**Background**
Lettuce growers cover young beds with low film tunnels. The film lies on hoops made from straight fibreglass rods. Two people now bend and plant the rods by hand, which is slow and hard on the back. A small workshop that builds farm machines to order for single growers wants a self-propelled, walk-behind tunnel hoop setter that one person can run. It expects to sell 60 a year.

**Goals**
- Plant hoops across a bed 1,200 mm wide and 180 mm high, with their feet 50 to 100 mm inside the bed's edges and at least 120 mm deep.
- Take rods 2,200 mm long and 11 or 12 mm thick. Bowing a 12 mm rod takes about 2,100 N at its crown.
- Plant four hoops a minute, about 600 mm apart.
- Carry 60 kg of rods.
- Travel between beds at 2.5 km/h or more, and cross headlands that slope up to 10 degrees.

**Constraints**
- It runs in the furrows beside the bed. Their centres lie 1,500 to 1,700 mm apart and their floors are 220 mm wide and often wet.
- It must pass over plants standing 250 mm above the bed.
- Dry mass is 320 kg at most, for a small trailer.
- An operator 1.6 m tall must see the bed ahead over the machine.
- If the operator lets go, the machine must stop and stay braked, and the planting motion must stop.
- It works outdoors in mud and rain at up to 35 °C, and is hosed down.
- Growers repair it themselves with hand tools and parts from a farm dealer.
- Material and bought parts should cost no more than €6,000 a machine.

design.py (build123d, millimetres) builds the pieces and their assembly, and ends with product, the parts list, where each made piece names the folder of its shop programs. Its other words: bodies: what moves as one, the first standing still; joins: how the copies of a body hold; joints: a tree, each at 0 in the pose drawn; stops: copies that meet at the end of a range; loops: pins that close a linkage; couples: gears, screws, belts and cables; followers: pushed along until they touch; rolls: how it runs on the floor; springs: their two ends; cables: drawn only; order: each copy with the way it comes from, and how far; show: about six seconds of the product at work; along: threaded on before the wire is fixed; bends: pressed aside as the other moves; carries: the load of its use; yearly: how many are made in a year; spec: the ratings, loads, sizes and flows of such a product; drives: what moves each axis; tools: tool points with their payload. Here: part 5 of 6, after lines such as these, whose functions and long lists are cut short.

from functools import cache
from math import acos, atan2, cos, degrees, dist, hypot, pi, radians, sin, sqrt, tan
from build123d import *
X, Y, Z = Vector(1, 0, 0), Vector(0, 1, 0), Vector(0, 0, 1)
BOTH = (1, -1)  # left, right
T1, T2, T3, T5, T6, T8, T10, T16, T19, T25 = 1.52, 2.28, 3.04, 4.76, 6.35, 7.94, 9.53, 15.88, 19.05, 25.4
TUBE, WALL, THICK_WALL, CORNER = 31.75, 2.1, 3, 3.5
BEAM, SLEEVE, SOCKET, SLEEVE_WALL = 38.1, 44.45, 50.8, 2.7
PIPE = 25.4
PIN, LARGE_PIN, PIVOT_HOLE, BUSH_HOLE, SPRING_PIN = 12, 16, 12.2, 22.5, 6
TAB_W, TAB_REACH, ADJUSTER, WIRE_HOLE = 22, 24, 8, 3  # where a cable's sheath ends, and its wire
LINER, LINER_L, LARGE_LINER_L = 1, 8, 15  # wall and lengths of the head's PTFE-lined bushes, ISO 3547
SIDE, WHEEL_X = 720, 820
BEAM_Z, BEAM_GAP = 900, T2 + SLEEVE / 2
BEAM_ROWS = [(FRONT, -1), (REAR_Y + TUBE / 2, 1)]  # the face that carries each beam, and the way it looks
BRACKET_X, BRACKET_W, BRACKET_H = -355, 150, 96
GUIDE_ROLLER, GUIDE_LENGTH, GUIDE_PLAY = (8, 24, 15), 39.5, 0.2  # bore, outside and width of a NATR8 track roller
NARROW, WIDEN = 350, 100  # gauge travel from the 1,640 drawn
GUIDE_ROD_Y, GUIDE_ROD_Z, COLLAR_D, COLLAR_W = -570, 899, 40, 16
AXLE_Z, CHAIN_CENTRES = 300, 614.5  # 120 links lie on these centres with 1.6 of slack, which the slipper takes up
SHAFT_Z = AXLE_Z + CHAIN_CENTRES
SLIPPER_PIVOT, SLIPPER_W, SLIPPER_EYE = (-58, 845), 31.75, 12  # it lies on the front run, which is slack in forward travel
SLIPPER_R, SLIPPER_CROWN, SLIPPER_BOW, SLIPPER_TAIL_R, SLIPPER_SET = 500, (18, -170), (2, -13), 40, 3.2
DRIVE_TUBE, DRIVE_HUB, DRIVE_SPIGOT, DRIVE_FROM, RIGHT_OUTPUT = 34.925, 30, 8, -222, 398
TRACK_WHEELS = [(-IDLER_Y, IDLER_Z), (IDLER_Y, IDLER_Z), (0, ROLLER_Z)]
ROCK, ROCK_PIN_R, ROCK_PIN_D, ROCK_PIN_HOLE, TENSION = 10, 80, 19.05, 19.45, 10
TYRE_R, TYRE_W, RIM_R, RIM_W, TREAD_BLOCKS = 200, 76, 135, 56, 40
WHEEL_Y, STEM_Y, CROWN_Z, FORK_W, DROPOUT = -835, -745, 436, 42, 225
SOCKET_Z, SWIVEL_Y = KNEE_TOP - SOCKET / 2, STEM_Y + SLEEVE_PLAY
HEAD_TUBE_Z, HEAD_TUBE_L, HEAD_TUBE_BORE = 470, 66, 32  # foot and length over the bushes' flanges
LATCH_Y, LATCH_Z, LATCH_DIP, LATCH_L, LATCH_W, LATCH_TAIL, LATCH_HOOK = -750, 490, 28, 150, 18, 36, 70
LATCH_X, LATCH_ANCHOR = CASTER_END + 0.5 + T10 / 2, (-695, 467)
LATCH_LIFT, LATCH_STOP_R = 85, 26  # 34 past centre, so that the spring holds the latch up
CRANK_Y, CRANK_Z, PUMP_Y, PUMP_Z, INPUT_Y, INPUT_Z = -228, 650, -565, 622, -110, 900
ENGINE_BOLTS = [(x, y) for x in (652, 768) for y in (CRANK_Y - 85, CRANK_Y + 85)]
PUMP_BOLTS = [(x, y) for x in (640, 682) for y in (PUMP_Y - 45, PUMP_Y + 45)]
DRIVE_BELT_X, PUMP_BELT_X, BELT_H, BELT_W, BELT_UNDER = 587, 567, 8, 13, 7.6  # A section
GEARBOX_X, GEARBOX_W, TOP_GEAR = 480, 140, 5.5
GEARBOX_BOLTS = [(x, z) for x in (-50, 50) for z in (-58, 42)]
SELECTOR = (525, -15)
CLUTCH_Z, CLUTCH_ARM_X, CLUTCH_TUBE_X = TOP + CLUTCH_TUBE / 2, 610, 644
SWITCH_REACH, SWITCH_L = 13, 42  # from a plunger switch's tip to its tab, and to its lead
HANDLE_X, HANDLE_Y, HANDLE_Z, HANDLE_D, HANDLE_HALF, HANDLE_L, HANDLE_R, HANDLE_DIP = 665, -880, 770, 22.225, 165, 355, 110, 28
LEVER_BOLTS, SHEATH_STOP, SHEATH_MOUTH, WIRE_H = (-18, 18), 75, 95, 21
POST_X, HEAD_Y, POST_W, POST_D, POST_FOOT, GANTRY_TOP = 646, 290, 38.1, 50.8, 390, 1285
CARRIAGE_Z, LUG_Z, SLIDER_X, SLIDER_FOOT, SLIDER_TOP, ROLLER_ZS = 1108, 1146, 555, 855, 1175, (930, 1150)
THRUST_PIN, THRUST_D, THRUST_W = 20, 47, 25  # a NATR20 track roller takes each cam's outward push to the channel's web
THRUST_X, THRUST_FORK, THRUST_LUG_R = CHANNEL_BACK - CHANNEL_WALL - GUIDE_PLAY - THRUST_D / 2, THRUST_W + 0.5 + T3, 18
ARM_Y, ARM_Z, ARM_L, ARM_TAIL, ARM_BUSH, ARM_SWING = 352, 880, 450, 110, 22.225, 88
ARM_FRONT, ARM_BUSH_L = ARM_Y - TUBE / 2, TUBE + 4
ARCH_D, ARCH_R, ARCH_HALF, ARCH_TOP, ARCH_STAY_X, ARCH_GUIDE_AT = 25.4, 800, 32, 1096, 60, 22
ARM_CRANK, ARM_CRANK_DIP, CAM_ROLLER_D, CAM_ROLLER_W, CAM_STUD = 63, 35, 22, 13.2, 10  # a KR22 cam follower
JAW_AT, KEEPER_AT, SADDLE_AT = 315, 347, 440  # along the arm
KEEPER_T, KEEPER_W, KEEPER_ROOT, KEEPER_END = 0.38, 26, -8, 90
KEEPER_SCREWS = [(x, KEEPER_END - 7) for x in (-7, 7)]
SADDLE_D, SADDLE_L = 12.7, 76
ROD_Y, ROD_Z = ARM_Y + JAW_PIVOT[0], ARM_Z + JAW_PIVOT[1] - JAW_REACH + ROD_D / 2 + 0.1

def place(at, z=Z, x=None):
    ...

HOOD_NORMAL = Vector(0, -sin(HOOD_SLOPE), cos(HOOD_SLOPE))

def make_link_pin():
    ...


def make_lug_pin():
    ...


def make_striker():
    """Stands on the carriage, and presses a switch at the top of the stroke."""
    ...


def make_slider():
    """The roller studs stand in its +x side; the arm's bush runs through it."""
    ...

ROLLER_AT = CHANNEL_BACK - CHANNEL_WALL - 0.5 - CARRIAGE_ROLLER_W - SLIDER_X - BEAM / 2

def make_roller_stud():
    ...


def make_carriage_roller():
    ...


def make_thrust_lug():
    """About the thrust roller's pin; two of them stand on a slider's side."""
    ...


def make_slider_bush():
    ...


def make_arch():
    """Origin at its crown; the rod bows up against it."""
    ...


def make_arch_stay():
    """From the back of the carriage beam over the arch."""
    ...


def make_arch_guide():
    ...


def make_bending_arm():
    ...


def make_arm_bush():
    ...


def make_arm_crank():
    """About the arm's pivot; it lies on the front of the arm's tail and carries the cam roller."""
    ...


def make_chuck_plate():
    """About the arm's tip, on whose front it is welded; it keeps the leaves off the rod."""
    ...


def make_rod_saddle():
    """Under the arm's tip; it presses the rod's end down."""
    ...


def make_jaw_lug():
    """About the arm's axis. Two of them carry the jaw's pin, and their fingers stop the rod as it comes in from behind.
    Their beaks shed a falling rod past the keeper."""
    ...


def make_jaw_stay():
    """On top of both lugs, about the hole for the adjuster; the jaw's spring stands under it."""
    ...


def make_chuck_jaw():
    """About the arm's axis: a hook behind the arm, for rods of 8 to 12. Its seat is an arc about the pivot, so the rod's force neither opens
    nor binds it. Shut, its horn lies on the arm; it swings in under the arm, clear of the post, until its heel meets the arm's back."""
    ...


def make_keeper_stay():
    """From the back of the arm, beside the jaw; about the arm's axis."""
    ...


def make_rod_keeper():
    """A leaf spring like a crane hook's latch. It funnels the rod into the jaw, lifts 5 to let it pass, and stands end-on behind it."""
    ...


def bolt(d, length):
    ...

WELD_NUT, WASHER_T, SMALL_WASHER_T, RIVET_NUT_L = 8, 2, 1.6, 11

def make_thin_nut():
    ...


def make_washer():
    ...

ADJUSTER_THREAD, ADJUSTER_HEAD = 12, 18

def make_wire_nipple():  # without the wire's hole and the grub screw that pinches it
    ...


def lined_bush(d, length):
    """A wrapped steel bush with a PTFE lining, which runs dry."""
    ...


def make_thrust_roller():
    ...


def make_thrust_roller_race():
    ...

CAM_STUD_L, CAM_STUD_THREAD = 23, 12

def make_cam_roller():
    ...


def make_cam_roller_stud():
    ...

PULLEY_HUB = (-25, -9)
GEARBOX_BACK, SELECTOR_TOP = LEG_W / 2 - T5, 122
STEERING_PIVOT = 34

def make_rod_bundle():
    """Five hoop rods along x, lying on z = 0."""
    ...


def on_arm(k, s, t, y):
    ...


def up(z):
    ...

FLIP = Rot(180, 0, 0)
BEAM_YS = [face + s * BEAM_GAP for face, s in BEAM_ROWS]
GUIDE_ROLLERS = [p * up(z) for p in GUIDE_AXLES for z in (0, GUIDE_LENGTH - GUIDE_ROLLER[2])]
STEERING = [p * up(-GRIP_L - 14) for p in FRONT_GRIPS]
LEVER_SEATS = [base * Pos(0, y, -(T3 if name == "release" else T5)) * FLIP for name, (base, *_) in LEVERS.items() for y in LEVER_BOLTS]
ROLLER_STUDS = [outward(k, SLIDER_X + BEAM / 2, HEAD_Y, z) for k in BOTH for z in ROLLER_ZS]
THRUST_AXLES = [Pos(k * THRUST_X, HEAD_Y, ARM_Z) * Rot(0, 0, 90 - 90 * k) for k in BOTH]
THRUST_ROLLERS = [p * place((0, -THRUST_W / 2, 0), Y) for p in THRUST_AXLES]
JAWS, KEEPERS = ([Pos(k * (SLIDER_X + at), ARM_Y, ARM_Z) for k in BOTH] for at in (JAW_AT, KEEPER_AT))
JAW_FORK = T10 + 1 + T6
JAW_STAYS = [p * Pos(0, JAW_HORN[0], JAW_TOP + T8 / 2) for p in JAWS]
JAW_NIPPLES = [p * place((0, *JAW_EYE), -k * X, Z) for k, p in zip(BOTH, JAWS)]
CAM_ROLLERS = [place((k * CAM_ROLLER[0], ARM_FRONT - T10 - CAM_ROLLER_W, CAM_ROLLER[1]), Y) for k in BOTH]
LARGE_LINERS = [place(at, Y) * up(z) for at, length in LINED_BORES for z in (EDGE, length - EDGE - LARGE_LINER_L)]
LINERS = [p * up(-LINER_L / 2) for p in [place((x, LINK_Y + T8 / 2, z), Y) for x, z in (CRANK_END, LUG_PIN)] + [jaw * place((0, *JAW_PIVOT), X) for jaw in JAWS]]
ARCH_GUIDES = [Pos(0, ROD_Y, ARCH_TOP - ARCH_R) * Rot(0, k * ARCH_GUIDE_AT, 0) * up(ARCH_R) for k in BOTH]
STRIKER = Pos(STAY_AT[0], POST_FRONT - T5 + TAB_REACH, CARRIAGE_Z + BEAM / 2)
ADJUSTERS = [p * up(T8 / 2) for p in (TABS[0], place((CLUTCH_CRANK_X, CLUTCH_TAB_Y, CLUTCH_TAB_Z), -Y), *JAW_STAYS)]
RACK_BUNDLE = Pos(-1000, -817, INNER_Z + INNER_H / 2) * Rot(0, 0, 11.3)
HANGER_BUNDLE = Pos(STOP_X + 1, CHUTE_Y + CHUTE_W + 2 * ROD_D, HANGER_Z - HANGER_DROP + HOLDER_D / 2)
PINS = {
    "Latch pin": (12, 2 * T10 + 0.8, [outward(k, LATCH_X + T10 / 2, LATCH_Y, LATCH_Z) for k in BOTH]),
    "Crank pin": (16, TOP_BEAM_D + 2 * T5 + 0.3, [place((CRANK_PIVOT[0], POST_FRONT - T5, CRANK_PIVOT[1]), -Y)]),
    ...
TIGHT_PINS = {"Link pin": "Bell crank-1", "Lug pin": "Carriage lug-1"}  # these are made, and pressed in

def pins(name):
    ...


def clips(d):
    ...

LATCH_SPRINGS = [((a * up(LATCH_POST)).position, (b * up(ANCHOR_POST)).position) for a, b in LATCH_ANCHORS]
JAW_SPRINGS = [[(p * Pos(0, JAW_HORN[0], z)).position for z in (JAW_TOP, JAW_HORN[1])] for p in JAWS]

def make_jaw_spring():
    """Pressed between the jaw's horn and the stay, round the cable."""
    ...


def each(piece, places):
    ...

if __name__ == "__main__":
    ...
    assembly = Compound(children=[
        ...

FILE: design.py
        STRIKER * make_striker(),  # Striker-1
        *each(make_slider(), [Pos(k * SLIDER_X, HEAD_Y, SLIDER_FOOT) * Rot(0, 0, 90 - 90 * k) for k in BOTH]),  # Slider
        *each(make_roller_stud(), ROLLER_STUDS),  # Roller stud
        *each(make_carriage_roller(), [p * up(ROLLER_AT) for p in ROLLER_STUDS]),  # Carriage roller
        *each(make_thrust_lug(), [p * Pos(0, s * THRUST_FORK / 2, 0) for p in THRUST_AXLES for s in BOTH]),  # Thrust lug
        *each(make_thrust_roller(), THRUST_ROLLERS),  # Thrust roller
        *each(make_thrust_roller_race(), THRUST_ROLLERS),  # Thrust roller race
        *each(make_slider_bush(), [Pos(k * SLIDER_X, HEAD_Y - BEAM / 2, ARM_Z) for k in BOTH]),  # Slider bush
        Pos(0, ROD_Y, ARCH_TOP) * make_arch(),  # Arch-1
        *each(make_arch_stay(), [Pos(k * ARCH_STAY_X, ROD_Y, ARCH_TOP - ARCH_R + sqrt(ARCH_R**2 - ARCH_STAY_X**2)) for k in BOTH]),  # Arch stay
        *each(make_arch_guide(), ARCH_GUIDES),  # Arch guide
        *each(make_bending_arm(), [on_arm(k, -ARM_TAIL, 0, ARM_Y) for k in BOTH]),  # Bending arm
        *each(make_arm_bush(), [Pos(k * SLIDER_X, ARM_Y - ARM_BUSH_L / 2, ARM_Z) for k in BOTH]),  # Arm bush
        *each(make_arm_crank(), [on_arm(k, 0, 0, ARM_FRONT - T10 / 2) for k in BOTH]),  # Arm crank
        *each(make_cam_roller(), CAM_ROLLERS),  # Cam roller
        *each(make_cam_roller_stud(), CAM_ROLLERS),  # Cam roller stud
        *each(make_washer(), [p * up(CAM_ROLLER_W + T10) for p in CAM_ROLLERS]),  # Cam roller washer
        *each(make_thin_nut(), [p * up(CAM_ROLLER_W + T10 + WASHER_T) for p in CAM_ROLLERS]),  # Cam roller nut with thread lock
        *each(lined_bush(LARGE_PIN, LARGE_LINER_L), LARGE_LINERS),  # Large pivot bush
        *each(lined_bush(PIN, LINER_L), LINERS),  # Pivot bush
        *each(make_chuck_plate(), [on_arm(k, ARM_L, 0, ARM_FRONT - T5 / 2) for k in BOTH]),  # Chuck plate
        *each(make_jaw_lug(), [p * Pos(s * JAW_FORK / 2, 0, 0) for p in JAWS for s in BOTH]),  # Jaw lug
        *each(make_jaw_stay(), JAW_STAYS),  # Jaw stay
        *each(make_chuck_jaw(), JAWS),  # Chuck jaw
        *each(make_wire_nipple(), JAW_NIPPLES),  # Wire nipple
        *each(make_jaw_spring(), [place(start, -Z) for start, _ in JAW_SPRINGS]),  # Jaw spring
        *each(make_rod_saddle(), [Pos(k * (SLIDER_X + SADDLE_AT), ARM_FRONT, ARM_Z - (TUBE + SADDLE_D) / 2) for k in BOTH]),  # Rod saddle
        *each(make_keeper_stay(), [p * up(KEEPER_ROOT + T6 / 2) for p in KEEPERS]),  # Keeper stay
        *each(make_rod_keeper(), KEEPERS),  # Rod keeper
        *each(bolt(5, 10), [p * Pos(x, y, KEEPER_ROOT - KEEPER_T) * FLIP for p in KEEPERS for x, y in KEEPER_SCREWS]),  # Keeper screw with thread lock
        *pins("Latch pin"),  # Latch pin
        *pins("Crank pin"),  # Crank pin
        *pins("Cylinder pin"),  # Cylinder pin
        *pins("Rod pin"),  # Rod pin
        *each(make_link_pin(), PINS["Link pin"][2]),  # Link pin
        *each(make_lug_pin(), PINS["Lug pin"][2]),  # Lug pin
        *pins("Arm pin"),  # Arm pin
        *pins("Jaw pin"),  # Jaw pin
        *pins("Slipper pin"),  # Slipper pin
        *pins("Thrust pin"),  # Thrust pin
        *clips(12),  # Clip
        *clips(16),  # Large clip
        *clips(THRUST_PIN),  # Thrust clip
        *each(make_rod_bundle(), [RACK_BUNDLE, HANGER_BUNDLE]),  # Rod bundle
    ])


# ---- Product ----
WHITE, ORANGE, GREY, BLACK, BROWN, ZINC = "#eeeae0 paint", "#e2461a paint", "#b4b4b0 paint", "black paint", "#54392e paint", "zinc steel"
STEEL = "mild steel S235"

MADE = {
    WHITE: """Leg, Rock pin, Knee, Low tube, Deck rail, Top rail, Front post, Tube cap, Front socket, Rear socket, Engine deck, Weight deck,
        Weight peg, Counterweight, Leg weight, Weight clip, Front cross tube, Rear cross tube, Rack cross tube, Hood cross tube, Front cross arm,
        Rear cross arm, Inner rail, Brace, Bent brace, Guard rail, Gearbox plate, Table, Sleeve pad, Bracket back, Caster bar, Head tube, Fork stem,
        Fork crown, Fork arm, Latch lug, Clutch tube, Spring lug, Hood, Hood end, Tall guard, Guard side, Handle plate, Handle socket,
        Clutch stop, Belt guard, Belt keeper, Belt shield, Cable tab, Clutch tab, Leg stiffener, Post gusset, Deck gusset, Weight pad""",
    ORANGE: """Front beam, Rear beam, Long sleeve, Carriage sleeve, Throttle plate, Cross bar, Rod stop, Carriage beam, Carriage lug, Slider, Roller stud,
        Slider bush, Arch, Arch stay, Arch guide, Bending arm, Arm bush, Arm crank, Jaw lug, Jaw stay, Rod saddle, Keeper stay, Striker,
        Stop bar, Cross bar foot, Thrust lug""",
    GREY: """Gantry post, Left top beam, Right top beam, Beam cap, Cheek, Gantry gusset, Cable stay, Cam plate, Rod hanger, Rod chute, Guide channel, Gantry fin,
        Rear handle, Bell crank, Crank cheek, Crank boss, Head link, Chuck plate, Trip plate, Travel plate, Tiller plate, Hanger foot""",
    BLACK: "Track sprocket, Sprocket hub, Left track plate, Right track plate, Tension lug, Idler hub, Idler cup, Roller cup, Hook",
    BROWN: "Rod holder, Hanger sleeve, Hanger stub, Hanger plate, Stop arm",
    ZINC: """Bracket face, Guide spacer, Guide rod, End washer, Hexagon bar, Drive tube, Drive hub, Tension collar, Latch,
        Clutch shaft, Clutch arm, Clutch spacer, Clutch lever, Lever hub, Hose plate, Cylinder spacer, Post sleeve, Cross bar sleeve, Track axle, Top shaft, Wheel axle,
        Clutch crank, Drive stub, Legend strip""",
    "aluminium": "Bearing housing",
    "chrome": "Handle stem, Handlebar half, Handlebar gusset",
    "stainless steel 304": "Latch spring, Clutch spring, Return spring, Jaw spring",
    "stainless steel 303": "Axle spacer, Link pin, Lug pin",
    "stainless spring steel 301": "Rod keeper",
    "white plastic": "Chain slipper, Carriage roller",
    "blackened steel": "Chuck jaw",
}
GRADES = {
    "steel C45": "Track axle, Top shaft, Wheel axle, Hexagon bar, Drive stub, Chuck jaw, End washer",
    "structural steel S355": "Rod holder, Rod hanger, Post sleeve, Cross bar sleeve, Fork stem",
    "wear steel 450 HB": "Cam plate",
    "aluminium 6061-T6": "Bearing housing",
    "steel DC01": "Idler cup, Roller cup",
    "acetal (POM)": "Chain slipper, Carriage roller",
    **{grade: MADE[grade] for grade in ("stainless steel 304", "stainless steel 303", "stainless spring steel 301")},
}
FOLDERS = {"Hanger sleeve": "short_sleeve", "Carriage sleeve": "short_sleeve"}


def names(text):
    return [name.strip() for name in text.split(",")]


def thread(d, start, end, male=False):
    return {"male": male, "d": d, "pitch": {5: 0.8, 6: 1, 8: 1.25, 10: 1.5}[d], "from": list(start), "to": list(end)}


def bought(name, finish, material, grams, *threads):
    return {"bought": name, "finish": finish, "material": material, "grams": grams, **({"threads": list(threads)} if threads else {})}


ENGINE_UNIT = "petrol engine, 126 cm3 four-stroke, 2.3 kW at 1800 rpm on its 2:1 output, anticlockwise facing the shaft, recoil start"
GEARBOX_UNIT = "carrier gearbox, 2 forward and 1 reverse, 5.5:1 and 19:1 with the outputs turning against the input, side clutches with two cable entries each, spring-applied 40 N m brake behind its gears, on a shaft geared 2:1 to the side clutches"
PUMP_UNIT = "belt-driven hydraulic power unit, anticlockwise gear pump 3 cm3, 7 MPa relief, spring-centred 4/3 cable valve, 1.2 l tank"
CYLINDER_UNIT = "hydraulic cylinder, bore 40, rod 20, stroke 88, 70 bar, bushed eyes"
LEVER_UNITS = {  # name, and the handle's finish
    "Travel lever": ("hold-to-run clutch lever with palm handle and sheath adjuster, 30 mm pull", "black plastic"),
    "Trip lever": ("spring-centred lever for a push-pull valve cable, with sheath clamp", "black plastic"),
    "Throttle lever": ("friction throttle lever with knob and sheath clamp", "#c8342c plastic"),
    "Release lever": ("cable lever with detents, knob and two sheath adjusters, 19 mm pull", "black plastic"),
    "Tiller": ("spring-centred two-way cable lever with knob and two sheath adjusters, 10 mm pull", "black plastic"),
}
IDLER_UNIT = "flanged flat idler pulley 76 x 17 on a ball bearing, M10 stud"
FOLLOWER_UNIT = "sealed needle cam follower KR22-PP, stud M10 x 1"
ROLLER_UNIT = "sealed needle track roller NATR8-PP, 8 x 24 x 15"
THRUST_UNIT = "sealed needle track roller NATR20-PP, 20 x 47 x 25"
WHEEL_UNIT = "puncture-proof wheel 400 x 76 on a pressed steel disc, hub bored 47 x 22"
HUB_BEARING_UNIT = "sealed deep-groove ball bearing 6204-2RS, 20 x 47 x 14"
STANDARD = {
    "ISO4017 M5x10": "Keeper screw with thread lock", "ISO4017 M5x12": "Cover screw with thread lock", "ISO4017 M5x14": "Housing bolt with thread lock",
    "ISO4017 M6x12": "Lever bolt with thread lock", "ISO4017 M6x35": "Lever hub bolt",
    "ISO4017 M8x12": "Weight clip bolt with thread lock", "ISO4017 M8x16": "Deck bolt with thread lock", "ISO4017 M8x20": "Weight bolt with thread lock", "ISO4017 M8x45": "Handle bolt",
    "ISO4017 M8x60": "Bracket bolt", "ISO4017 M8x65": "Hanger bolt with thread lock", "ISO4017 M8x75": "Post bolt, Cam bolt", "ISO4017 M8x100": "Cross bar bolt",
    "ISO4017 M10x20": "Pinch bolt, End bolt with thread lock, Gearbox bolt with thread lock, Caster bar bolt with thread lock", "ISO4017 M10x25": "Axle bolt with thread lock",
    "ISO4017 M10x35": "Pillow bolt", "ISO4017 M10x45": "Tension axle bolt with thread lock", "ISO4017 M10x70": "Tension bolt, Slipper screw with thread lock",
    "ISO4035 M10x1": "Cam roller nut with thread lock",
    "ISO4762 M6x6": "Stop screw", "ISO4026 M8x8": "Set screw", "ISO7089 M8": "Deck washer, Post washer", "ISO7089 M10": "Pillow washer, Cam roller washer",
    "ISO7089 M12": "Link washer", "ISO7040 M6": "Lever hub nut", "ISO7040 M8": "Lock nut, Bracket nut, Post nut", "ISO7040 M10": "Pillow nut",
    "ISO4035 M10": "Tension nut, Pinch nut, Tension pulley nut, Slipper nut", "DIN6799 9": "Clip", "DIN6799 12": "Large clip", "MAGNET 60x8": "Tray magnet",
    "BEARING 6205": "Leg bearing outer ring, Leg bearing inner ring",
}
ANCHOR_THREAD, PULLEY_THREAD = thread(6, (0, 0, 0), (0, 0, -6), True), thread(8, (0, 18, sum(PULLEY_HUB) / 2), (0, 10, sum(PULLEY_HUB) / 2))
BOUGHT = {
    **{name: bought(f"clevis pin {d} x {grip + 3.6:.0f}, grooved", ZINC, "steel", round(d * d * (grip + 9) * 0.0062)) for name, (d, grip, _) in PINS.items() if name not in TIGHT_PINS},
    "Weld nut": bought("DIN 929 weld nut M10", ZINC, "steel", 10, thread(10, (0, 0, 0), (0, 0, WELD_NUT))),  # it is coated with its weldment
    "Rivet nut": bought("knurled blind rivet nut M5, flush head", ZINC, "steel", 2, thread(5, (0, 0, 0), (0, 0, RIVET_NUT_L))),
    "Spring anchor": bought("spring anchor M6 x 20", ZINC, "steel", 6, ANCHOR_THREAD),
    "Latch anchor": bought("spring anchor M6 x 30", ZINC, "steel", 8, ANCHOR_THREAD),
    "Crank anchor": bought("spring anchor M8 x 28", ZINC, "steel", 18, thread(8, (0, 0, 0), (0, 0, -6), True)),
    "Clutch anchor": bought("spring anchor M8 x 20", ZINC, "steel", 15, thread(8, (0, 0, 0), (0, 0, -6), True)),
    "Rope hook": bought("weld-on rope hook 10 with ball end", WHITE, "steel", 55),
    "Pivot bush": bought("PTFE-lined wrapped bush 12 x 14 x 8", "bronze", "steel", 3),
    "Large pivot bush": bought("PTFE-lined wrapped bush 16 x 18 x 15", "bronze", "steel", 6),
    "Stem bush": bought("oiled flanged bush 25 x 32 x 20", "bronze", "sintered bronze", 52),
    "Guide roller": bought(ROLLER_UNIT, "steel", "steel", 29),
    "Guide roller race": bought(ROLLER_UNIT, "steel", "steel", 12),
    "Thrust roller": bought(THRUST_UNIT, "steel", "steel", 196),
    "Thrust roller race": bought(THRUST_UNIT, "steel", "steel", 50),
    "Thrust clip": bought("DIN 6799 E-clip 15", "blackened steel", "spring steel", 4),
    "Cam roller": bought(FOLLOWER_UNIT, "steel", "steel", 20),
    "Cam roller stud": bought(FOLLOWER_UNIT, "steel", "steel", 25,
                              thread(CAM_STUD, (0, 0, CAM_ROLLER_W + CAM_STUD_L - CAM_STUD_THREAD), (0, 0, CAM_ROLLER_W + CAM_STUD_L), True) | {"pitch": 1}),
    "Universal joint": bought("DIN 808 universal joint 42 x 95 with boot, hexagon bores 22.2", "blackened steel", "steel", 650),
    "Coupling": bought("steel Oldham coupling 55 x 76, hexagon bores 22.2, 160 N m, for 2 mm of offset", "blackened steel", "steel", 1100),
    "Cable adjuster": bought("cable adjuster M8 with lock nut", ZINC, "steel", 12, thread(ADJUSTER, (0, 0, 0), (0, 0, -ADJUSTER_THREAD), True)),
    "Wire nipple": bought("screw-on barrel nipple 6.35 x 10 for a 2 mm wire", ZINC, "steel", 2),
    "Spring pin": bought("ISO 8752 spring pin 6 x 35", "blackened steel", "spring steel", 5),
    "Bearing cap": bought("push-in cap 42", "grey plastic", "LDPE", 6),
    "Key": bought("DIN 6885 A parallel key 8 x 7 x 32", "steel", "steel", 13),
    "Lip seal": bought("radial shaft seal 30 x 42 x 7", "black rubber", "rubber NBR", 10),
    "Hub seal": bought("radial shaft seal with dust lip 25 x 47 x 7", "black rubber", "rubber NBR", 14),
    "Hub bearing outer ring": bought(HUB_BEARING_UNIT, "steel", "bearing steel 100Cr6", 74),
    "Hub bearing inner ring": bought(HUB_BEARING_UNIT, "steel", "bearing steel 100Cr6", 32),
    "Leg plug": bought("tube plug 152 x 51", "#eeeae0 plastic", "LDPE", 30),
    "Shaft collar": bought("shaft collar 25.4 x 40 x 16", ZINC, "steel", 90, thread(8, (COLLAR_D / 2, 0, COLLAR_W / 2), (PIPE / 2, 0, COLLAR_W / 2))),
    "Gauge clamp": bought("T-handled clamp screw M10 x 44", ZINC, "steel", 75, thread(10, (0, 0, 44), (0, 0, 0), True)),
    "Chain wheel": bought("sprocket 08B, 30 teeth, stepped hub 48, chamfered bore 25 H7, keyway 8 D10", "blackened steel", "steel", 950),
    "Chain pinion": bought("sprocket 08B, 16 teeth, stepped hub 48, chamfered bore 25 H7, keyway 8 D10", "blackened steel", "steel", 430),
    "Chain": bought("roller chain 08B-1, 120 links", "blackened steel", "steel", 1050),
    "Track": bought("rubber track 130 x 60 x 24 links", "black rubber", "rubber NR", 5200),
    "Pillow block": bought("pillow block bearing UCP205", "#24383a paint", "cast iron", 600),
    "Pillow insert": bought("pillow block bearing UCP205", "steel", "steel", 190),
    "Tyre": bought(WHEEL_UNIT, "black rubber", "rubber NR", 2600),
    "Wheel disc": bought(WHEEL_UNIT, "#f03a14 paint", "steel", 2400),
    "Engine crankcase": bought(ENGINE_UNIT, "aluminium", "aluminium", 7600, *[thread(8, (x - SIDE, y - CRANK_Y, 0), (x - SIDE, y - CRANK_Y, 14)) for x, y in ENGINE_BOLTS]),
    "Engine crankshaft": bought(ENGINE_UNIT, "steel", "steel", 3600),
    "Engine fan cover": bought(ENGINE_UNIT, "#c41a18 paint", "steel", 600),
    "Engine starter": bought(ENGINE_UNIT, BLACK, "steel", 600),
    "Engine muffler": bought(ENGINE_UNIT, BLACK, "steel", 1000),
    "Engine heat shield": bought(ENGINE_UNIT, BLACK, "steel", 270),  # the engine is ordered with its shield and the turned-down tail pipe
    "Engine fuel tank": bought(ENGINE_UNIT, BLACK, "steel", 900),
    "Engine air cleaner": bought(ENGINE_UNIT, "black plastic", "PP", 400),
    "Engine carburettor": bought(ENGINE_UNIT, "aluminium", "aluminium", 400),
    "Engine plug cap": bought(ENGINE_UNIT, "#6e2a22 rubber", "rubber EPDM", 20),
    "Pump body": bought(PUMP_UNIT, "aluminium", "aluminium", 2800, *[thread(8, (x - SIDE, y - PUMP_Y, 0), (x - SIDE, y - PUMP_Y, 18)) for x, y in PUMP_BOLTS]),
    "Pump shaft": bought(PUMP_UNIT, "steel", "steel", 450),
    "Pump tank": bought(PUMP_UNIT, BLACK, "steel", 1500),
    "Pump cap": bought(PUMP_UNIT, "red plastic", "PA6", 12),
    "Engine pulley": bought("V pulley A, 2 grooves, 84, bore 20", BLACK, "cast iron", 1150, PULLEY_THREAD),
    "Gearbox pulley": bought("V pulley A, 1 groove, 152, bore 20", BLACK, "cast iron", 1300, PULLEY_THREAD),
    "Pump pulley": bought("V pulley A, 1 groove, 100, bore 20", BLACK, "cast iron", 750, PULLEY_THREAD),
    "Drive belt": bought("wrapped aramid clutch V belt A 13 x 900", "black rubber", "rubber CR", 100),
    "Pump belt": bought("V belt A36", "black rubber", "rubber CR", 105),
    "Tension pulley": bought(IDLER_UNIT, ZINC, "steel", 280),
    "Tension pulley stud": bought(IDLER_UNIT, ZINC, "steel", 55,
                                  thread(10, (0, 0, CLUTCH_ARM_X - T6 / 2 - DRIVE_BELT_X), (0, 0, CLUTCH_ARM_X + T6 / 2 + 7 - DRIVE_BELT_X), True)),
    "Gearbox case": bought(GEARBOX_UNIT, "aluminium", "aluminium", 5200, *[thread(10, (x, GEARBOX_BACK, z), (x, GEARBOX_BACK - 20, z)) for x, z in GEARBOX_BOLTS]),
    "Gearbox input": bought(GEARBOX_UNIT, "steel", "steel", 3000),
    "Gearbox left output": bought(GEARBOX_UNIT, "steel", "steel", 2300),
    "Gearbox right output": bought(GEARBOX_UNIT, "steel", "steel", 2100),
    "Gearbox selector": bought(GEARBOX_UNIT, ZINC, "steel", 150, thread(10, (0, 0, SELECTOR_TOP), (0, 0, SELECTOR_TOP - 20))),
    "Gear lever": bought("cranked lever M10 with knob", "dark grey plastic", "steel", 110, thread(10, (0, 0, 0), (0, 0, -15), True)),
    "Clutch knob": bought("cylindrical knob 24 x 40, M8 stud", "black plastic", "PA6", 25, thread(8, (0, 0, 0), (0, 0, -T8), True)),
    "Peg knob": bought("push-on knob for 16 mm bar", "black rubber", "TPE", 25),
    "Cylinder barrel": bought(CYLINDER_UNIT, BLACK, "steel", 1700),
    "Cylinder rod": bought(CYLINDER_UNIT, "chrome", "steel", 800),
    "Grip": bought("handlebar grip 22.2 x 135", "dark grey rubber", "rubber EPDM", 60),
    "Steering bracket": bought("side clutch lever with clamp for a 22.2 handlebar", "black plastic", "PA6-GF30", 70),
    "Steering lever": bought("side clutch lever with clamp for a 22.2 handlebar", "dark grey plastic", "PA6-GF30", 50),
    **{f"{name} base": bought(unit, ZINC, "steel", 190, *[thread(6, (0, y, 0), (0, y, 10)) for y in LEVER_BOLTS]) for name, (unit, _) in LEVER_UNITS.items()},
    **{name: bought(unit, finish, "steel", 120) for name, (unit, finish) in LEVER_UNITS.items()},
    "Interlock switch": bought("sealed plunger switch M8, normally closed, 2 leads", ZINC, "steel", 25, thread(ADJUSTER, (0, 0, -SWITCH_REACH - T8), (0, 0, -4), True)),
    "Stop switch": bought("latching engine stop button, M8 stud, 2 leads", "black plastic", "PA6", 50, thread(8, (0, 0, 0), (0, 0, -36), True)),
    "Grommet": bought("rubber grommet 14 x 6", "black rubber", "rubber EPDM", 3),
    "Hose tie": bought("cable tie 4.8 x 120, UV-proof", "black plastic", "PA6", 1),
    "Parts tray": bought("parts tray 130 x 230", "stainless steel 304", "stainless steel 304", 300),
    "Rod bundle": {**bought("five fibreglass tunnel rods 11 x 2200", "#23262e plastic", "fibreglass", 2000), "prop": True},
}
MATERIALS = {name: grade for grade, text in GRADES.items() for name in names(text)}
PIECES = {name: {"folder": FOLDERS.get(name, name.lower().replace(" ", "_")), "material": MATERIALS.get(name, STEEL), "finish": finish} for finish, text in MADE.items() for name in names(text)}
PIECES |= {name: {"bought": standard} for standard, text in STANDARD.items() for name in names(text)} | BOUGHT
PIECES["Rod keeper"]["flexible"] = True


def c(name, *numbers):
    return [f"{name}-{n}" for n in numbers or (1,)]


def ones(text, n=1):
    return [f"{name}-{n}" for name in names(text)]


def share(name, n, count):
    """The n-th run of so many copies."""
    return c(name, *range(count * (n - 1) + 1, count * n + 1))


def clip_on(pin, n=1):
    """The clip on the n-th copy of a clevis pin."""
    alike = [(name, i) for name, (d, _, places) in PINS.items() if d == PINS[pin][0] for i in range(1, len(places) + 1)]
    kind = {PIN: "Clip", LARGE_PIN: "Large clip", THRUST_PIN: "Thrust clip"}[PINS[pin][0]]
    return f"{kind}-{alike.index((pin, n)) + 1}"


def put(copies, way=Z, travel=400):
    return {"put": [copies] if isinstance(copies, str) else copies, "from": list(way), "travel": travel}


def led(copies, *moves):
    return {"put": [copies] if isinstance(copies, str) else copies, "path": [list(m) for m in moves]}


def wound(copy, how="wound"):
    return {"put": [copy], "in_place": how}


def group(name, first, *steps):
    return {"group": name, "steps": [{"put": [first] if isinstance(first, str) else first}, *steps]}


JOINS = []


def weldment(name, first, *parts):
    """MIG fillet welds. Each part: its copy, the way it comes from, and the copies it is welded to."""
    JOINS.extend([copy, other, "weld"] for copy, _, *others in parts for other in others)
    return group(name, first, *[put(copy, way) for copy, way, *_ in parts])


def pressed(copy, into):
    JOINS.append([copy, into, "press"])
    return copy


def bearing(kind, n, turning=None):
    """A ball bearing, pressed on the shaft or into the hub that turns; its other ring slides."""
    outer, inner = f"{kind} bearing outer ring-{n}", f"{kind} bearing inner ring-{n}"
    if turning:
        pressed(outer if kind == "Hub" else inner, turning)
    return [outer, inner]


def hand_lever(name, n, way):
    return [put(ones(f"{name} base, {name}"), way, 60), put(share("Lever bolt with thread lock", n, 2), LEVER_SEATS[2 * n - 1].z_axis.direction, 40)]


SIDES = [(1, 1, "left", "frame"), (2, -1, "right", "right side")]  # number, sign, name, body


def side_frame(n, k):
    leg, rail, knee, post, top, front, rear = ones("Leg, Deck rail, Knee, Front post, Top rail, Front socket, Rear socket", n)
    deck = ("Engine deck-1", "Weight deck-1")[n - 1]
    return [(f"Rock pin-{n}", k * X, leg), (f"Low tube-{n}", -Y, leg), (knee, -Y, f"Low tube-{n}"), (f"Tube cap-{n + 2}", -Z, knee),
            (rail, Z, leg, knee), (rear, -Z, rail, knee), (front, -Z, rail), (f"Weld nut-{11 + 2 * n}", -Y, front), (f"Weld nut-{12 + 2 * n}", -Z, rear),
            (deck, Z, rail), (post, Z, deck), (top, Z, post, leg), (f"Tube cap-{n}", -Y, top), (f"Post gusset-{n}", Y, post, top),
            (f"Rope hook-{2 * n - 1}", Y, post), (f"Rope hook-{2 * n}", -Y, leg), (f"Weld nut-{21 + n}", -Y, leg)]


def sleeve_nuts(sleeve_copy, n):
    return [(nut, Z, sleeve_copy) for nut in share("Weld nut", n, 2)]


def pinched(numbers, way=Z, travel=400):
    """Pinch bolts with their lock nuts."""
    return [put(c(name, *numbers), way, travel) for name in ("Pinch nut", "Pinch bolt")]


def leg_drive(n, k):
    """One leg's drive. The chain is closed on the bench and lowered with both sprockets in it. The top shaft slides into the pinion, which is held
    through the leg's top. The wheel then hangs within 1 of its place, and is held and turned to the key through the leg's open foot."""
    steps = [group(f"chain {n}", f"Chain wheel-{n}", put(f"Chain pinion-{n}"), wound(f"Chain-{n}")), put(f"@chain {n}", Z, 800)]
    for i, axle, way in ((2 * n, f"Top shaft-{n}", -k * X), (2 * n - 1, f"Track axle-{n}", k * X)):
        near, far = share("Bearing housing", i, 2)
        JOINS.extend([[f"Lip seal-{i}", near, "press"], [f"Bearing cap-{i}", far, "press"]])
        steps += [group(f"shaft {i}", axle, put(bearing("Leg", 2 * i - 1, axle), -way), put(near, way), put(f"Lip seal-{i}", way), put(f"Key-{i}")),
                  put(f"@shaft {i}", way, 100), put(share("Housing bolt with thread lock", 2 * i - 1, 4), way, 60),
                  put(bearing("Leg", 2 * i), -way, 45), put(far, -way, 45), put(f"End washer-{i}", -way, 40), put(f"End bolt with thread lock-{i}", -way, 40),
                  put(f"Bearing cap-{i}", -way, 40), *[put("Legend strip-1", X, 40)] * (axle == "Top shaft-1"), put(share("Housing bolt with thread lock", 2 * i, 4), -way, 40)]
    nut, screw, slipper, pin = ones("Slipper nut, Slipper screw with thread lock, Chain slipper, Slipper pin", n)
    upright = {"turn": {"at": [k * SIDE, *SLIPPER_PIVOT], "axis": list(-X), "angle": SLIPPER_SET}}
    return steps + [put(slipper, Z, 500) | upright, put(pin, k * X, 60), put(clip_on("Slipper pin", n), -Z, 20), put(nut, -Y, 60), put(screw, -Y, 60),
                    *[put(pressed(f"Leg plug-{n + i}", f"Leg-{n}"), way, 60) for i, way in ((0, Z), (2, -Z))]]


def hub_steps(i, hub):
    """Bearings, seals, axle and spacers of the i-th idler or wheel."""
    axle, ends = f"Wheel axle-{i}", ((2 * i - 1, X), (2 * i, -X))
    JOINS.extend([spacer, axle, "glue"] for spacer in share("Axle spacer", i, 2))
    return [*[put(copies, way) for n, way in ends for copies in (bearing("Hub", n, hub), pressed(f"Hub seal-{n}", hub))], put(axle, X), *[put(f"Axle spacer-{n}", way) for n, way in ends]]


def hub_parts(i):
    """What stands still, and what turns, in the i-th hub."""
    return [f"Wheel axle-{i}", *share("Axle spacer", i, 2), *share("Hub bearing inner ring", i, 2)], share("Hub bearing outer ring", i, 2) + share("Hub seal", i, 2)


def cups(n, j):
    return share("Idler cup", 2 * n - 2 + j, 2) if j < 3 else share("Roller cup", n, 2)


def crawler(n, k):
    """The inner side plate goes on the axle first. Wheels, sprocket and outer plate are built into the endless track, and slide on with it."""
    steps, bolts = [], {}
    for i, s, side in zip((2 * n - 1, 2 * n), BOTH, ones("Left track plate, Right track plate", n)):
        hanger = weldment(f"{'outer' if s == k else 'inner'} plate {n}", side, (f"Tension lug-{i}", s * X, side))
        hanger["steps"] += [put(ones("Pillow block, Pillow insert", i)), put(share("Pillow washer", i, 2)), put(share("Pillow bolt", i, 2)), put(share("Pillow nut", i, 2), -Z)]
        steps.append(hanger)
        bolts[s] = [put(copies, s * X, 50) for copies in (share("Axle bolt with thread lock", n, 4)[s < 0::2], f"Tension collar-{i}", f"Tension axle bolt with thread lock-{i}")]
    for j in (1, 2, 3):
        i = 3 * n - 3 + j
        idler = weldment(f"idler {i}", f"Idler hub-{i}", *[(half, s * X, f"Idler hub-{i}") for half, s in zip(cups(n, j), BOTH)])
        idler["steps"] += hub_steps(i, f"Idler hub-{i}")
        steps.append(idler)
    off_lugs = {f"@idler {3 * n - 2}": 52 * Y + 20 * Z, f"@idler {3 * n - 1}": -52 * Y + 20 * Z, f"@idler {3 * n}": 20 * Z, f"@sprocket {n}": -44 * Z}
    return steps + [
        weldment(f"sprocket {n}", f"Sprocket hub-{n}", (f"Track sprocket-{n}", X, f"Sprocket hub-{n}")),
        group(f"track {n}", f"Track-{n}", *[led(wheel, move, 200 * k * X) for wheel, move in off_lugs.items()], put(f"@outer plate {n}", k * X), *bolts[k]),
        put(f"@inner plate {n}", k * X), put(f"Key-{4 + n}", Z, 100), put(f"@track {n}", k * X), *bolts[-k],
        put(f"End washer-{4 + n}", k * X), put(f"End bolt with thread lock-{4 + n}", k * X), put(share("Tension nut", n, 2), Y, 60), put(share("Tension bolt", n, 2), Y, 100)]


def caster(n, k):
    tube, stem, crown, lug, latch = ones("Head tube, Fork stem, Fork crown, Latch lug, Latch", n)
    bars, arms = share("Caster bar", n, 2), share("Fork arm", n, 2)
    return [
        weldment(f"caster head {n}", tube, (bars[0], -Y, tube), (bars[1], Y, tube), (lug, k * X, *bars), (f"Weld nut-{19 + n}", -Y, bars[0])),
        weldment(f"fork {n}", crown, (stem, Z, crown), *[(arm, -Z, crown) for arm in arms]),
        group(f"wheel {n}", ones("Wheel disc, Tyre", n), *hub_steps(6 + n, f"Wheel disc-{n}")),
        group(f"caster {n}", f"@caster head {n}", put(pressed(f"Stem bush-{2 * n - 1}", tube), -Z), put(pressed(f"Stem bush-{2 * n}", tube)), put(f"@fork {n}", -Z),
              put(f"End washer-{6 + n}"), put(f"End bolt with thread lock-{6 + n}"), put(f"@wheel {n}", -Z), put(f"Axle bolt with thread lock-{7 + 2 * n}", X), put(f"Axle bolt with thread lock-{8 + 2 * n}", -X),
              put(f"Latch anchor-{n}", k * X), led(latch, 30 * Z, 100 * k * X), put(f"Latch pin-{n}", k * X), put(clip_on("Latch pin", n), -Z, 20),
              put(share("Stop screw", n, 2), k * X), put(f"Spring anchor-{n}", k * X), put(f"Latch spring-{n}", k * X), put(f"Caster bar bolt with thread lock-{n}", -Y)),
        put(f"@caster {n}", k * X), *pinched([11 + 2 * n], -Y, 60), *pinched([12 + 2 * n], -Z, 30)]


def lined(hub, n):
    """A lined bush into each end of a bore along y."""
    return [put(pressed(liner, hub), way) for liner, way in zip(share("Large pivot bush", n, 2), (-Y, Y))]


def bending_arm(n, k):
    tube, hub, jaw = ones("Bending arm, Arm bush, Chuck jaw", n)
    lugs = share("Jaw lug", n, 2)
    arm = weldment(f"arm {n}", tube, (hub, Y, tube), (f"Arm crank-{n}", -Y, tube), *[(lug, Y, tube) for lug in lugs], (f"Jaw stay-{n}", Z, *lugs),
                   (f"Rod saddle-{n}", -Z, tube), (f"Chuck plate-{n}", -Y, tube), (f"Keeper stay-{n}", Y, tube))
    arm["steps"] += [*lined(hub, 1 + n), led(f"@jaw {n}", 2 * Z, 200 * Y), put(f"Jaw pin-{n}", -k * X, 60), put(clip_on("Jaw pin", n), Y), put(f"Jaw spring-{n}", -Y), put(f"Wire nipple-{n}", -k * X, 30),
                     put(f"Cable adjuster-{2 + n}"), put(f"Rod keeper-{n}", -Z), put(share("Keeper screw with thread lock", n, 2), -Z),
                     put(ones("Cam roller stud, Cam roller", n), -Y), put(f"Cam roller washer-{n}", Y), put(f"Cam roller nut with thread lock-{n}", Y)]
    return [group(f"jaw {n}", jaw, put(pressed(f"Pivot bush-{2 + n}", jaw), X)), arm, put(f"@arm {n}", Y), led(f"Arm pin-{n}", -110 * Y, -200 * Z), put(clip_on("Arm pin", n), -Z, 60)]


def slider(n, k):
    tube = f"Slider-{n}"
    side = weldment(f"slider {n}", tube, *[(stud, k * X, tube) for stud in share("Roller stud", n, 2)], (f"Slider bush-{n}", Y, tube),
                    *[(lug, k * X, tube) for lug in share("Thrust lug", n, 2)], (f"Carriage sleeve-{n}", -k * X, tube), *sleeve_nuts(f"Carriage sleeve-{n}", 4 + n))
    side["steps"] += [put(ones("Thrust roller race, Thrust roller", n), k * X), put(f"Thrust pin-{n}", -Y), put(clip_on("Thrust pin", n), -Z)]
    return side


def gantry_side(n, k):
    post, beam = f"Gantry post-{n}", ("Left top beam-1", "Right top beam-1")[n - 1]
    return [(f"Guide channel-{n}", -k * X, post, beam), (f"Beam cap-{n}", k * X, beam), (f"Gantry gusset-{n}", -Y, post, beam), (f"Rear handle-{n}", k * X, post)]


def bracket(n, way):
    rollers = [put(ones("Guide roller race, Guide roller", i), way) for i in range(8 * n - 7, 8 * n + 1)]
    return [weldment(f"bracket face {n}", f"Bracket face-{n}", (f"Weld nut-{16 + n}", way, f"Bracket face-{n}")), *rollers[::2], put(share("Guide spacer", n, 4), way),
            *rollers[1::2], put(f"@bracket face {n}", way), put(share("Bracket bolt", n, 4), way), put(share("Bracket nut", n, 4), -way, 20)]


ENGINE_PARTS = ones("Engine crankcase, Engine crankshaft, Engine fan cover, Engine starter, Engine muffler, Engine heat shield, Engine fuel tank, Engine air cleaner, Engine carburettor, Engine plug cap")
HANDLE_WAY = -Y.rotate(Axis.X, HANDLE_DIP)
ORDER = [
    weldment("main frame", "Leg-1", *side_frame(1, 1), ("Rear cross tube-1", Y, "Leg-1"), ("Tube cap-5", X, "Rear cross tube-1"),
             ("Front cross tube-1", -Y, "Top rail-1"), ("Inner rail-1", Z, "Front cross tube-1", "Rear cross tube-1"),
             ("Rack cross tube-1", Z, "Top rail-1", "Inner rail-1"), ("Hood cross tube-1", Z, "Top rail-1", "Inner rail-1"),
             ("Brace-1", -Y, "Front post-1", "Front cross tube-1"), ("Handle plate-1", -Y, "Front post-1"), ("Handle socket-1", -Y, "Handle plate-1"),
             *[(tab, X, "Top rail-1") for tab in c("Cable tab", 1, 2)], ("Guard rail-1", X, "Top rail-1", "Tube cap-5"), ("Gearbox plate-1", Z, "Rear cross tube-1"),
             ("Clutch tube-1", Z, "Top rail-1"), ("Spring lug-1", -X, "Leg-1"), ("Clutch tab-1", -Z, "Hood cross tube-1"),
             ("Belt shield-1", -Z, "Leg-1"), ("Deck gusset-1", -Z, "Knee-1", "Deck rail-1"),
             ("Rod holder-1", Z, "Rack cross tube-1"),
             ("Sleeve pad-1", -Y, "Front cross tube-1"), ("Long sleeve-1", -Y, "Sleeve pad-1"), *sleeve_nuts("Long sleeve-1", 1),
             ("Sleeve pad-2", Y, "Rear cross tube-1"), ("Long sleeve-2", Y, "Sleeve pad-2"), *sleeve_nuts("Long sleeve-2", 2),
             ("Table-1", Z, "Top rail-1", "Front cross tube-1")),
    put("@main frame"), put(share("Rivet nut", 1, 7)), put(c("Rivet nut", 8, 9, 10), -Z, 100), *leg_drive(1, 1), *crawler(1, 1), *caster(1, 1),
    group("gearbox", ones("Gearbox case, Gearbox input, Gearbox left output, Gearbox right output, Gearbox selector"), put("Gearbox pulley-1", X), put("Set screw-5", -Y)),
    weldment("clutch shaft", "Clutch shaft-1", ("Clutch crank-1", -X, "Clutch shaft-1")), weldment("clutch arm", "Clutch arm-1", ("Clutch spacer-1", X, "Clutch arm-1")),
    group("clutch", "@clutch shaft", put("@clutch arm", X), put(["Stop screw-5", "Crank anchor-1"], X), put(ones("Tension pulley, Tension pulley stud"), -X),
          put("Tension pulley nut-1", X), put(["Spring anchor-4", "Clutch anchor-1"], X), put("Clutch spring-1", X)),
    put("@clutch", -X, 200), put("Spring anchor-3", -X, 30), put("Return spring-1", Y / 2 + Z, 25),
    put("Coupling-1", -X, 60), led("@gearbox", -40 * X, 400 * Z), put(share("Gearbox bolt with thread lock", 1, 4), Y),
    *[put(f"Cable adjuster-{n}", ADJUSTERS[n - 1].z_axis.direction, 40) for n in (1, 2)], put("Interlock switch-1", -Z, 40),
    put(ones("Pump body, Pump shaft, Pump tank, Pump cap"), X), put(share("Deck washer", 2, 4), -Z, 60), put(share("Deck bolt with thread lock", 2, 4), -Z, 60),
    put("Pump pulley-1", -X, 60), put("Set screw-6", Y, 60),
    put(ENGINE_PARTS, X), put(share("Deck washer", 1, 4), -Z, 60), put(share("Deck bolt with thread lock", 1, 4), -Z, 60), put("Engine pulley-1", -X, 80), put("Set screw-4", Y, 60),
    wound("Drive belt-1"), wound("Pump belt-1"), weldment("belt guard", "Belt guard-1", *[(pin, X, "Belt guard-1") for pin in c("Belt keeper", 1, 2, 3)]),
    led("@belt guard", -55 * X, -600 * Z), put(c("Cover screw with thread lock", 8, 9, 10), -Z, 60),
    weldment("drive sleeve", "Drive tube-1", ("Drive hub-1", -X, "Drive tube-1"), ("Drive hub-2", X, "Drive tube-1")),
    group("cross shaft", "@drive sleeve", put("Drive stub-1", X), put(pressed("Spring pin-5", "Drive hub-2"), -Y)),
    led("Universal joint-2", -40 * X, 200 * Z), put("@cross shaft", -X, 700), put([pressed(pin, "Universal joint-2") for pin in c("Spring pin", 3, 4)], -Y, 50),
    put("Front beam-1", -X, 1000), put("Rear beam-1", -X, 1200), *pinched(range(1, 5)),
    weldment("right frame", "Leg-2", *side_frame(2, -1), ("Rear cross arm-1", Y, "Leg-2"), ("Tube cap-6", -X, "Rear cross arm-1"), ("Front cross arm-1", -Y, "Top rail-2"),
             ("Inner rail-2", Z, "Front cross arm-1", "Rear cross arm-1"), ("Bent brace-1", -Y, "Weight deck-1", "Front post-2", "Front cross arm-1"),
             ("Rod holder-2", Z, "Front cross arm-1"), *[(peg, Z, "Weight deck-1") for peg in c("Weight peg", 1, 2)], ("Weight pad-1", X, "Leg-2"), ("Leg stiffener-1", Y, "Leg-2"),
             ("Bracket back-1", -Y, "Front cross arm-1"), ("Bracket back-2", Y, "Rear cross arm-1")),
    group("right side", "@right frame", *leg_drive(2, -1), *crawler(2, -1), *caster(2, -1), *bracket(1, -Y), *bracket(2, Y),
          put("Universal joint-1", X, 60), put("Hexagon bar-1", X, 700), put([pressed(pin, "Universal joint-1") for pin in c("Spring pin", 1, 2)], -Y, 50),
          put("Guide rod-1", X), put("Shaft collar-1", -X, 60), put("Shaft collar-2", X, 900), put(c("Set screw", 1, 2)),
          *[led(weight, 90 * Z, -300 * X) for weight in c("Counterweight", 1, 2)], put("Weight clip-1", X), put(c("Weight clip bolt with thread lock", 1, 2), X),
          led("Leg weight-1", -140 * Y, 300 * X), put("Weight bolt with thread lock-1", X)),
    put("@right side", -X, 1400), put("Shaft collar-3", X, 60), put("Set screw-3"), put("Gauge clamp-1", -Y), put("Gauge clamp-2", Y),
    *[step for n, k, *_ in SIDES for step in (
        weldment(f"hanger {n}", f"Hanger sleeve-{n}", *sleeve_nuts(f"Hanger sleeve-{n}", 2 + n), (f"Hanger stub-{n}", Y, f"Hanger sleeve-{n}"), (f"Hanger plate-{n}", Y, f"Hanger stub-{n}")),
        put(f"@hanger {n}", k * X), *pinched([3 + 2 * n, 4 + 2 * n]))],
    weldment("gantry", "Cheek-1", ("Left top beam-1", Y, "Cheek-1"), ("Right top beam-1", Y, "Cheek-1"), ("Cheek-2", Y, "Left top beam-1", "Right top beam-1"),
             ("Gantry post-1", -Z, "Left top beam-1"), ("Gantry post-2", -Z, "Right top beam-1"), *gantry_side(1, 1), *gantry_side(2, -1),
             ("Hook-1", -Z, "Left top beam-1"), ("Cable stay-1", -Y, "Cheek-1"), ("Cable tab-3", -Z, "Cable stay-1"), ("Trip plate-1", Y, "Left top beam-1"),
             ("Tiller plate-1", Y, "Left top beam-1"), ("Gantry fin-1", Z, "Cheek-2"),
             ("Throttle plate-1", X, "Gantry post-1"), ("Travel plate-1", X, "Gantry post-1"), ("Stop arm-1", -X, "Gantry post-2"), ("Weld nut-19", Z, "Stop arm-1")),
    weldment("rod stop", "Stop bar-1", ("Rod stop-1", -X, "Stop bar-1")), weldment("cross bar", "Cross bar-1", *[(foot, Y, "Cross bar-1") for foot in c("Cross bar foot", 1, 2)]),
    *[weldment(f"rod hanger {n}", f"Hanger foot-{n}", (f"Rod hanger-{n}", Y, f"Hanger foot-{n}"), (f"Rod chute-{n}", -Y, f"Rod hanger-{n}")) for n in (1, 2)],
    weldment("carriage beam", "Carriage beam-1", ("Carriage lug-1", Y, "Carriage beam-1"), ("Striker-1", Z, "Carriage beam-1"),
             *[(stay, Y, "Carriage beam-1") for stay in c("Arch stay", 1, 2)], ("Arch-1", -Z, *c("Arch stay", 1, 2)),
             *[(f"Arch guide-{n}", guide.z_axis.direction, "Arch-1") for n, guide in enumerate(ARCH_GUIDES, 1)]),
    slider(1, 1), slider(2, -1),
    group("carriage", "@carriage beam", put("@slider 1", X), put("@slider 2", -X), *pinched(range(9, 13)), put(c("Carriage roller", 1, 2), X), put(c("Carriage roller", 3, 4), -X)),
    weldment("crank", "Crank boss-1", ("Bell crank-1", Y, "Crank boss-1"), ("Crank cheek-1", -Y, "Crank boss-1")),
    group("link", "Head link-1", put([pressed(liner, "Head link-1") for liner in c("Pivot bush", 1, 2)], Y)),
    group("crank and link", "@crank", *lined("Crank boss-1", 1), put("Link pin-1", -Y), put("@link", Y), put(clip_on("Link pin"))),
    group("head", "@gantry", put("Interlock switch-2"), put("@carriage", -Z, 900), put("@crank and link"), put("Crank pin-1", -Y), put(clip_on("Crank pin")), put("Link washer-1", X, 40), put("Lug pin-1", -Y), put(clip_on("Lug pin"), X, 40),
          led(ones("Cylinder barrel, Cylinder rod"), 65 * Z, -300 * Y), put("Cylinder spacer-1"), put("Cylinder pin-1", -Y), put(clip_on("Cylinder pin")), put("Rod pin-1", -Y), put(clip_on("Rod pin")),
          put(c("Post sleeve", 7, 8, 9, 10), -Y), put(c("Cam plate", 1, 2), Y), put(share("Cam bolt", 1, 4), Y), put(share("Post washer", 3, 4), -Y), put(c("Post nut", 7, 8, 9, 10), -Y),
          put("@cross bar", -Y), put(c("Cross bar sleeve", 1, 2), -Y), put(c("Post sleeve", 5, 6), Y), put(c("Post washer", 5, 6), Y), put(c("Cross bar bolt", 1, 2), Y), put(c("Post washer", 7, 8), -Y),
          put(c("Post nut", 5, 6), -Y), put(c("Rivet nut", 11, 12), -Y), put("Hose plate-1", -Y), put(c("Cover screw with thread lock", 11, 12), -Y),
          put("Grip-3", X), put("Grip-4", -X), *hand_lever("Travel lever", 1, X), *hand_lever("Trip lever", 2, Y), *hand_lever("Throttle lever", 3, -Y),
          *hand_lever("Tiller", 5, Z), put("@rod stop", -X), *pinched([17])),
    put("@head", Y), put(share("Post sleeve", 1, 4), Y, 100), put(share("Post washer", 1, 4), Y, 100), put(share("Post bolt", 1, 4), Y, 100), *[led(nut, -20 * Y, 150 * k * X) for n, k, *_ in SIDES for nut in share("Post nut", n, 2)], *bending_arm(1, 1), *bending_arm(2, -1),
    put(c("Post sleeve", 11, 12, 13, 14), -Y), put("@rod hanger 1", Y), put("@rod hanger 2", Y), put(share("Post washer", 4, 4), -Y), put(share("Hanger bolt with thread lock", 1, 4), -Y),
    weldment("hood", "Hood-1", ("Hood end-1", X, "Hood-1")), put("@hood"), put("Grommet-1", HOOD_NORMAL), put("Gear lever-1"),
    weldment("guard", "Tall guard-1", ("Guard side-1", X, "Tall guard-1"), ("Clutch stop-1", X, "Guard side-1")),
    group("guard and lever", "@guard", *hand_lever("Release lever", 4, X)),
    put("@guard and lever"), put(share("Cover screw with thread lock", 1, 7)),
    weldment("clutch lever", "Clutch lever-1", ("Lever hub-1", X, "Clutch lever-1")), put("@clutch lever", X, 40), put("Lever hub bolt-1", -Y, 60), put("Lever hub nut-1", Y, 25), put("Clutch knob-1", X),
    weldment("handlebar", "Handle stem-1", ("Handlebar half-1", X, "Handle stem-1"), ("Handlebar half-2", -X, "Handle stem-1"), ("Handlebar gusset-1", -Z, *c("Handlebar half", 1, 2))),
    put("@handlebar", -Y), led("Handle bolt-1", 50 * Z, -200 * Y), put("Lock nut-1", -Z, 60),
    *[put(ones("Steering bracket, Steering lever", n), HANDLE_WAY) for n in (1, 2)], put(c("Grip", 1, 2), HANDLE_WAY),
    put(c("Stop switch", 1, 2)), put(c("Lock nut", 2, 3), -Z, 30), put("Peg knob-1"), *[wound(tie, "tied") for tie in c("Hose tie", 1, 2)],
    group("tray", "Parts tray-1", put("Tray magnet-1", -Z)), put("@tray"), put("Rod bundle-1"), put("Rod bundle-2", X, 2400),
]
JOINS += [[grip, tube, "press"] for grip, tube in zip(c("Grip", 1, 2, 3, 4), c("Handlebar half", 1, 2) + c("Rear handle", 1, 2))]
RIVETED = 2 * c("Hood cross tube") + 4 * c("Rear cross tube") + c("Top rail") + 2 * c("Engine deck") + c("Hood cross tube") + 2 * c("Left top beam")
JOINS += [[f"Rivet nut-{n}", wall, "press"] for n, wall in enumerate(RIVETED, 1)]  # they are clinched with a hand tool
JOINS += [[f"{pin}-1", into, "press"] for pin, into in TIGHT_PINS.items()]
JOINS += [[f"Steering bracket-{n}", f"Handlebar half-{n}", "clamp"] for n in (1, 2)]
JOINS += [["Peg knob-1", "Rod holder-1", "press"], ["Tray magnet-1", "Parts tray-1", "glue"], ["Tray magnet-1", "Table-1", "magnet"], ["Grommet-1", "Hood-1", "snap"],
          ["Counterweight-1", "Weight deck-1", "rests"], ["Counterweight-2", "Counterweight-1", "rests"]]

BODIES, JOINTS, STOPS, COUPLES, FOLLOWERS, SPRINGS = {"frame": ["Leg-1"]}, [], [], [], [], []


def joint(name, kind, on, copies, at, axis, span=None, **words):
    """A joint, and the body of the same name that it moves."""
    BODIES[name] = list(copies)
    JOINTS.append({"name": name, "type": kind, "on": on, "moves": name, "at": list(at), "axis": list(axis), **({"range": list(span)} if span else {}), **words})


def stop(name, at, *between):
    STOPS.append({"joint": name, "at": at, "between": list(between)})


def spring(copy, fixed, moving, ends):
    SPRINGS.append({"copy": copy, "from": [fixed, list(ends[0])], "to": [moving, list(ends[1])]})
    BODIES[fixed].append(copy)


def across(at, y):
    return at[0], y, at[1]


CLAMPS_OPEN = {"front gauge clamp": 360, "rear gauge clamp": 360}
joint("right side", "slide", "frame", [
    *ones("Leg, Rock pin, Knee, Low tube, Deck rail, Top rail, Front post, Front socket, Rear socket, Inner rail, Rod holder, Chain, Chain slipper, Head tube, "
          "Latch lug, Latch anchor, Latch pin, Post gusset, Slipper pin, Slipper nut, Slipper screw with thread lock, Caster bar bolt with thread lock", 2),
    clip_on("Latch pin", 2), clip_on("Slipper pin", 2), *c("Leg plug", 2, 4),
    *ones("Weight deck, Leg weight, Weight clip, Weight pad, Weight bolt with thread lock, Leg stiffener, Front cross arm, Rear cross arm, Bent brace, Guide rod"),
    *share("Guide roller race", 1, 16), *c("Tube cap", 2, 4, 6), *c("Shaft collar", 1, 2, 3), *c("Set screw", 1, 2, 3),
    *[copy for n in (1, 2) for copy in ones("Weight peg, Counterweight, Weight clip bolt with thread lock, Bracket back, Bracket face", n)], *share("Guide spacer", 1, 8), *share("Bracket bolt", 1, 8),
    *share("Bracket nut", 1, 8), *c("Weld nut", 15, 16, 17, 18, 21, 23), *share("Bearing housing", 2, 4), *share("Housing bolt with thread lock", 2, 16), *share("Leg bearing outer ring", 2, 4),
    *[copy for name in names("Lip seal, Bearing cap, Caster bar, Stem bush, Stop screw, Rope hook") for copy in share(name, 2, 2)],
    *c("Pinch bolt", 15, 16), *c("Pinch nut", 15, 16),
], (BRACKET_X, BEAM_YS[0], BEAM_Z), X, (-WIDEN, NARROW), after=CLAMPS_OPEN, holds_by=["Gauge clamp-1", "Front beam-1"])
stop("right side", -WIDEN, "Shaft collar-3", "Inner rail-1")
stop("right side", NARROW, "Guide rod-1", "Top rail-1")
for n, (name, (face, s)) in enumerate(zip(CLAMPS_OPEN, BEAM_ROWS), 1):
    joint(name, "screw", "right side", c("Gauge clamp", n), (BRACKET_X, face, BEAM_Z), s * Y, (0, 3600), pitch=1.5, comes_out=True)
for n, at in enumerate(GUIDE_ROLLERS, 1):
    joint(f"guide roller {n}", "hinge", "right side", c("Guide roller", n), (at * up(GUIDE_ROLLER[2] / 2)).position, Y)

for n, k, side, body in SIDES:
    axle, fork = (k * WHEEL_X, 0, AXLE_Z), f"{side} swivel"
    joint(f"{side} crawler", "hinge", body, ones("Track axle, Chain wheel, Track sprocket, Sprocket hub", n) + share("Pillow insert", n, 2) + share("Leg bearing inner ring", 2 * n - 1, 2)
          + ones("Key, End washer, End bolt with thread lock", 2 * n - 1) + ones("Key, End washer, End bolt with thread lock", 4 + n), axle, X)
    joint(f"{side} top shaft", "hinge", body, ones("Top shaft, Chain pinion", n) + share("Leg bearing inner ring", 2 * n, 2) + ones("Key, End washer, End bolt with thread lock", 2 * n)
          + (ones("Gearbox left output, Coupling"), ones("Hexagon bar, Universal joint") + c("Spring pin", 1, 2))[n - 1], (k * SIDE, 0, SHAFT_Z), X)
    COUPLES.append({"follows": f"{side} crawler", "drive": f"{side} top shaft", "between": ones("Chain wheel, Chain pinion", n), "belt": f"Chain-{n}"})
    joint(f"{side} bogie", "hinge", body, ones("Track, Left track plate, Right track plate", n)
          + [copy for name in names("Pillow block, Tension lug, Tension bolt, Tension nut, Tension collar, Tension axle bolt with thread lock") for copy in share(name, n, 2)]
          + [copy for name in names("Pillow washer, Pillow bolt, Pillow nut, Axle bolt with thread lock") for copy in share(name, n, 4)]
          + [copy for j in range(3) for copy in hub_parts(3 * n - j)[0]], axle, X, (-ROCK, ROCK), holds_by="load")
    for end in (-ROCK, ROCK):
        stop(f"{side} bogie", end, f"Rock pin-{n}", ("Right track plate-1", "Left track plate-2")[n - 1])
    for j, (name, (y, z)) in enumerate(zip(("front idler", "rear idler", "roller"), TRACK_WHEELS), 1):
        i = 3 * n - 3 + j
        joint(f"{side} {name}", "hinge", f"{side} bogie", [f"Idler hub-{i}", *cups(n, j), *hub_parts(i)[1]], (k * WHEEL_X, y, AXLE_Z + z), X)
        COUPLES.append({"follows": f"{side} {name}", "drive": f"{side} crawler", "between": [cups(n, j)[0], f"Track sprocket-{n}"], "belt": f"Track-{n}"})
    joint(f"{side} latch", "hinge", body, ones("Latch, Spring anchor", n), (k * LATCH_X, LATCH_Y, LATCH_Z), -X, (0, LATCH_LIFT))
    for end, screw in zip((LATCH_LIFT, 0), share("Stop screw", n, 2)):
        stop(f"{side} latch", end, f"Latch-{n}", screw)
    spring(f"Latch spring-{n}", body, f"{side} latch", LATCH_SPRINGS[n - 1])
    joint(fork, "hinge", body, ones("Fork stem, Fork crown", n) + share("Fork arm", n, 2) + ones("End washer, End bolt with thread lock", 6 + n)
          + share("Axle bolt with thread lock", 4 + n, 2) + hub_parts(6 + n)[0], (k * WHEEL_X, SWIVEL_Y, HEAD_TUBE_Z), Z, after={f"{side} latch": LATCH_LIFT})
    joint(f"{side} wheel", "hinge", fork, ones("Tyre, Wheel disc", n) + hub_parts(6 + n)[1], (k * WHEEL_X, WHEEL_Y, TYRE_R), X)
    joint(f"{side} steering lever", "hinge", "frame", c("Steering lever", n), (STEERING[n - 1] * Pos(STEERING_PIVOT, 0, 0)).position, -X, (0, 25), holds_by="hand")

joint("drive sleeve", "slide", "right top shaft", ones("Drive tube, Drive stub, Gearbox right output") + c("Drive hub", 1, 2) + c("Universal joint", 2) + c("Spring pin", 3, 4, 5),
      (DRIVE_FROM, 0, SHAFT_Z), -X, (-WIDEN, NARROW))
joint("gearbox input", "hinge", "frame", ones("Gearbox input, Gearbox pulley") + c("Set screw", 5), (GEARBOX_X, INPUT_Y, INPUT_Z), X)
joint("engine", "hinge", "frame", ones("Engine crankshaft, Engine pulley") + c("Set screw", 4), (SIDE, CRANK_Y, CRANK_Z), X)
joint("pump", "hinge", "frame", ones("Pump shaft, Pump pulley") + c("Set screw", 6), (PUMP_BELT_X, PUMP_Y, PUMP_Z), X)
joint("gear lever", "hinge", "frame", ones("Gearbox selector, Gear lever"), (*SELECTOR, SHAFT_Z), Z, (-45, 45), holds_by=ones("Gearbox selector, Gearbox case"))
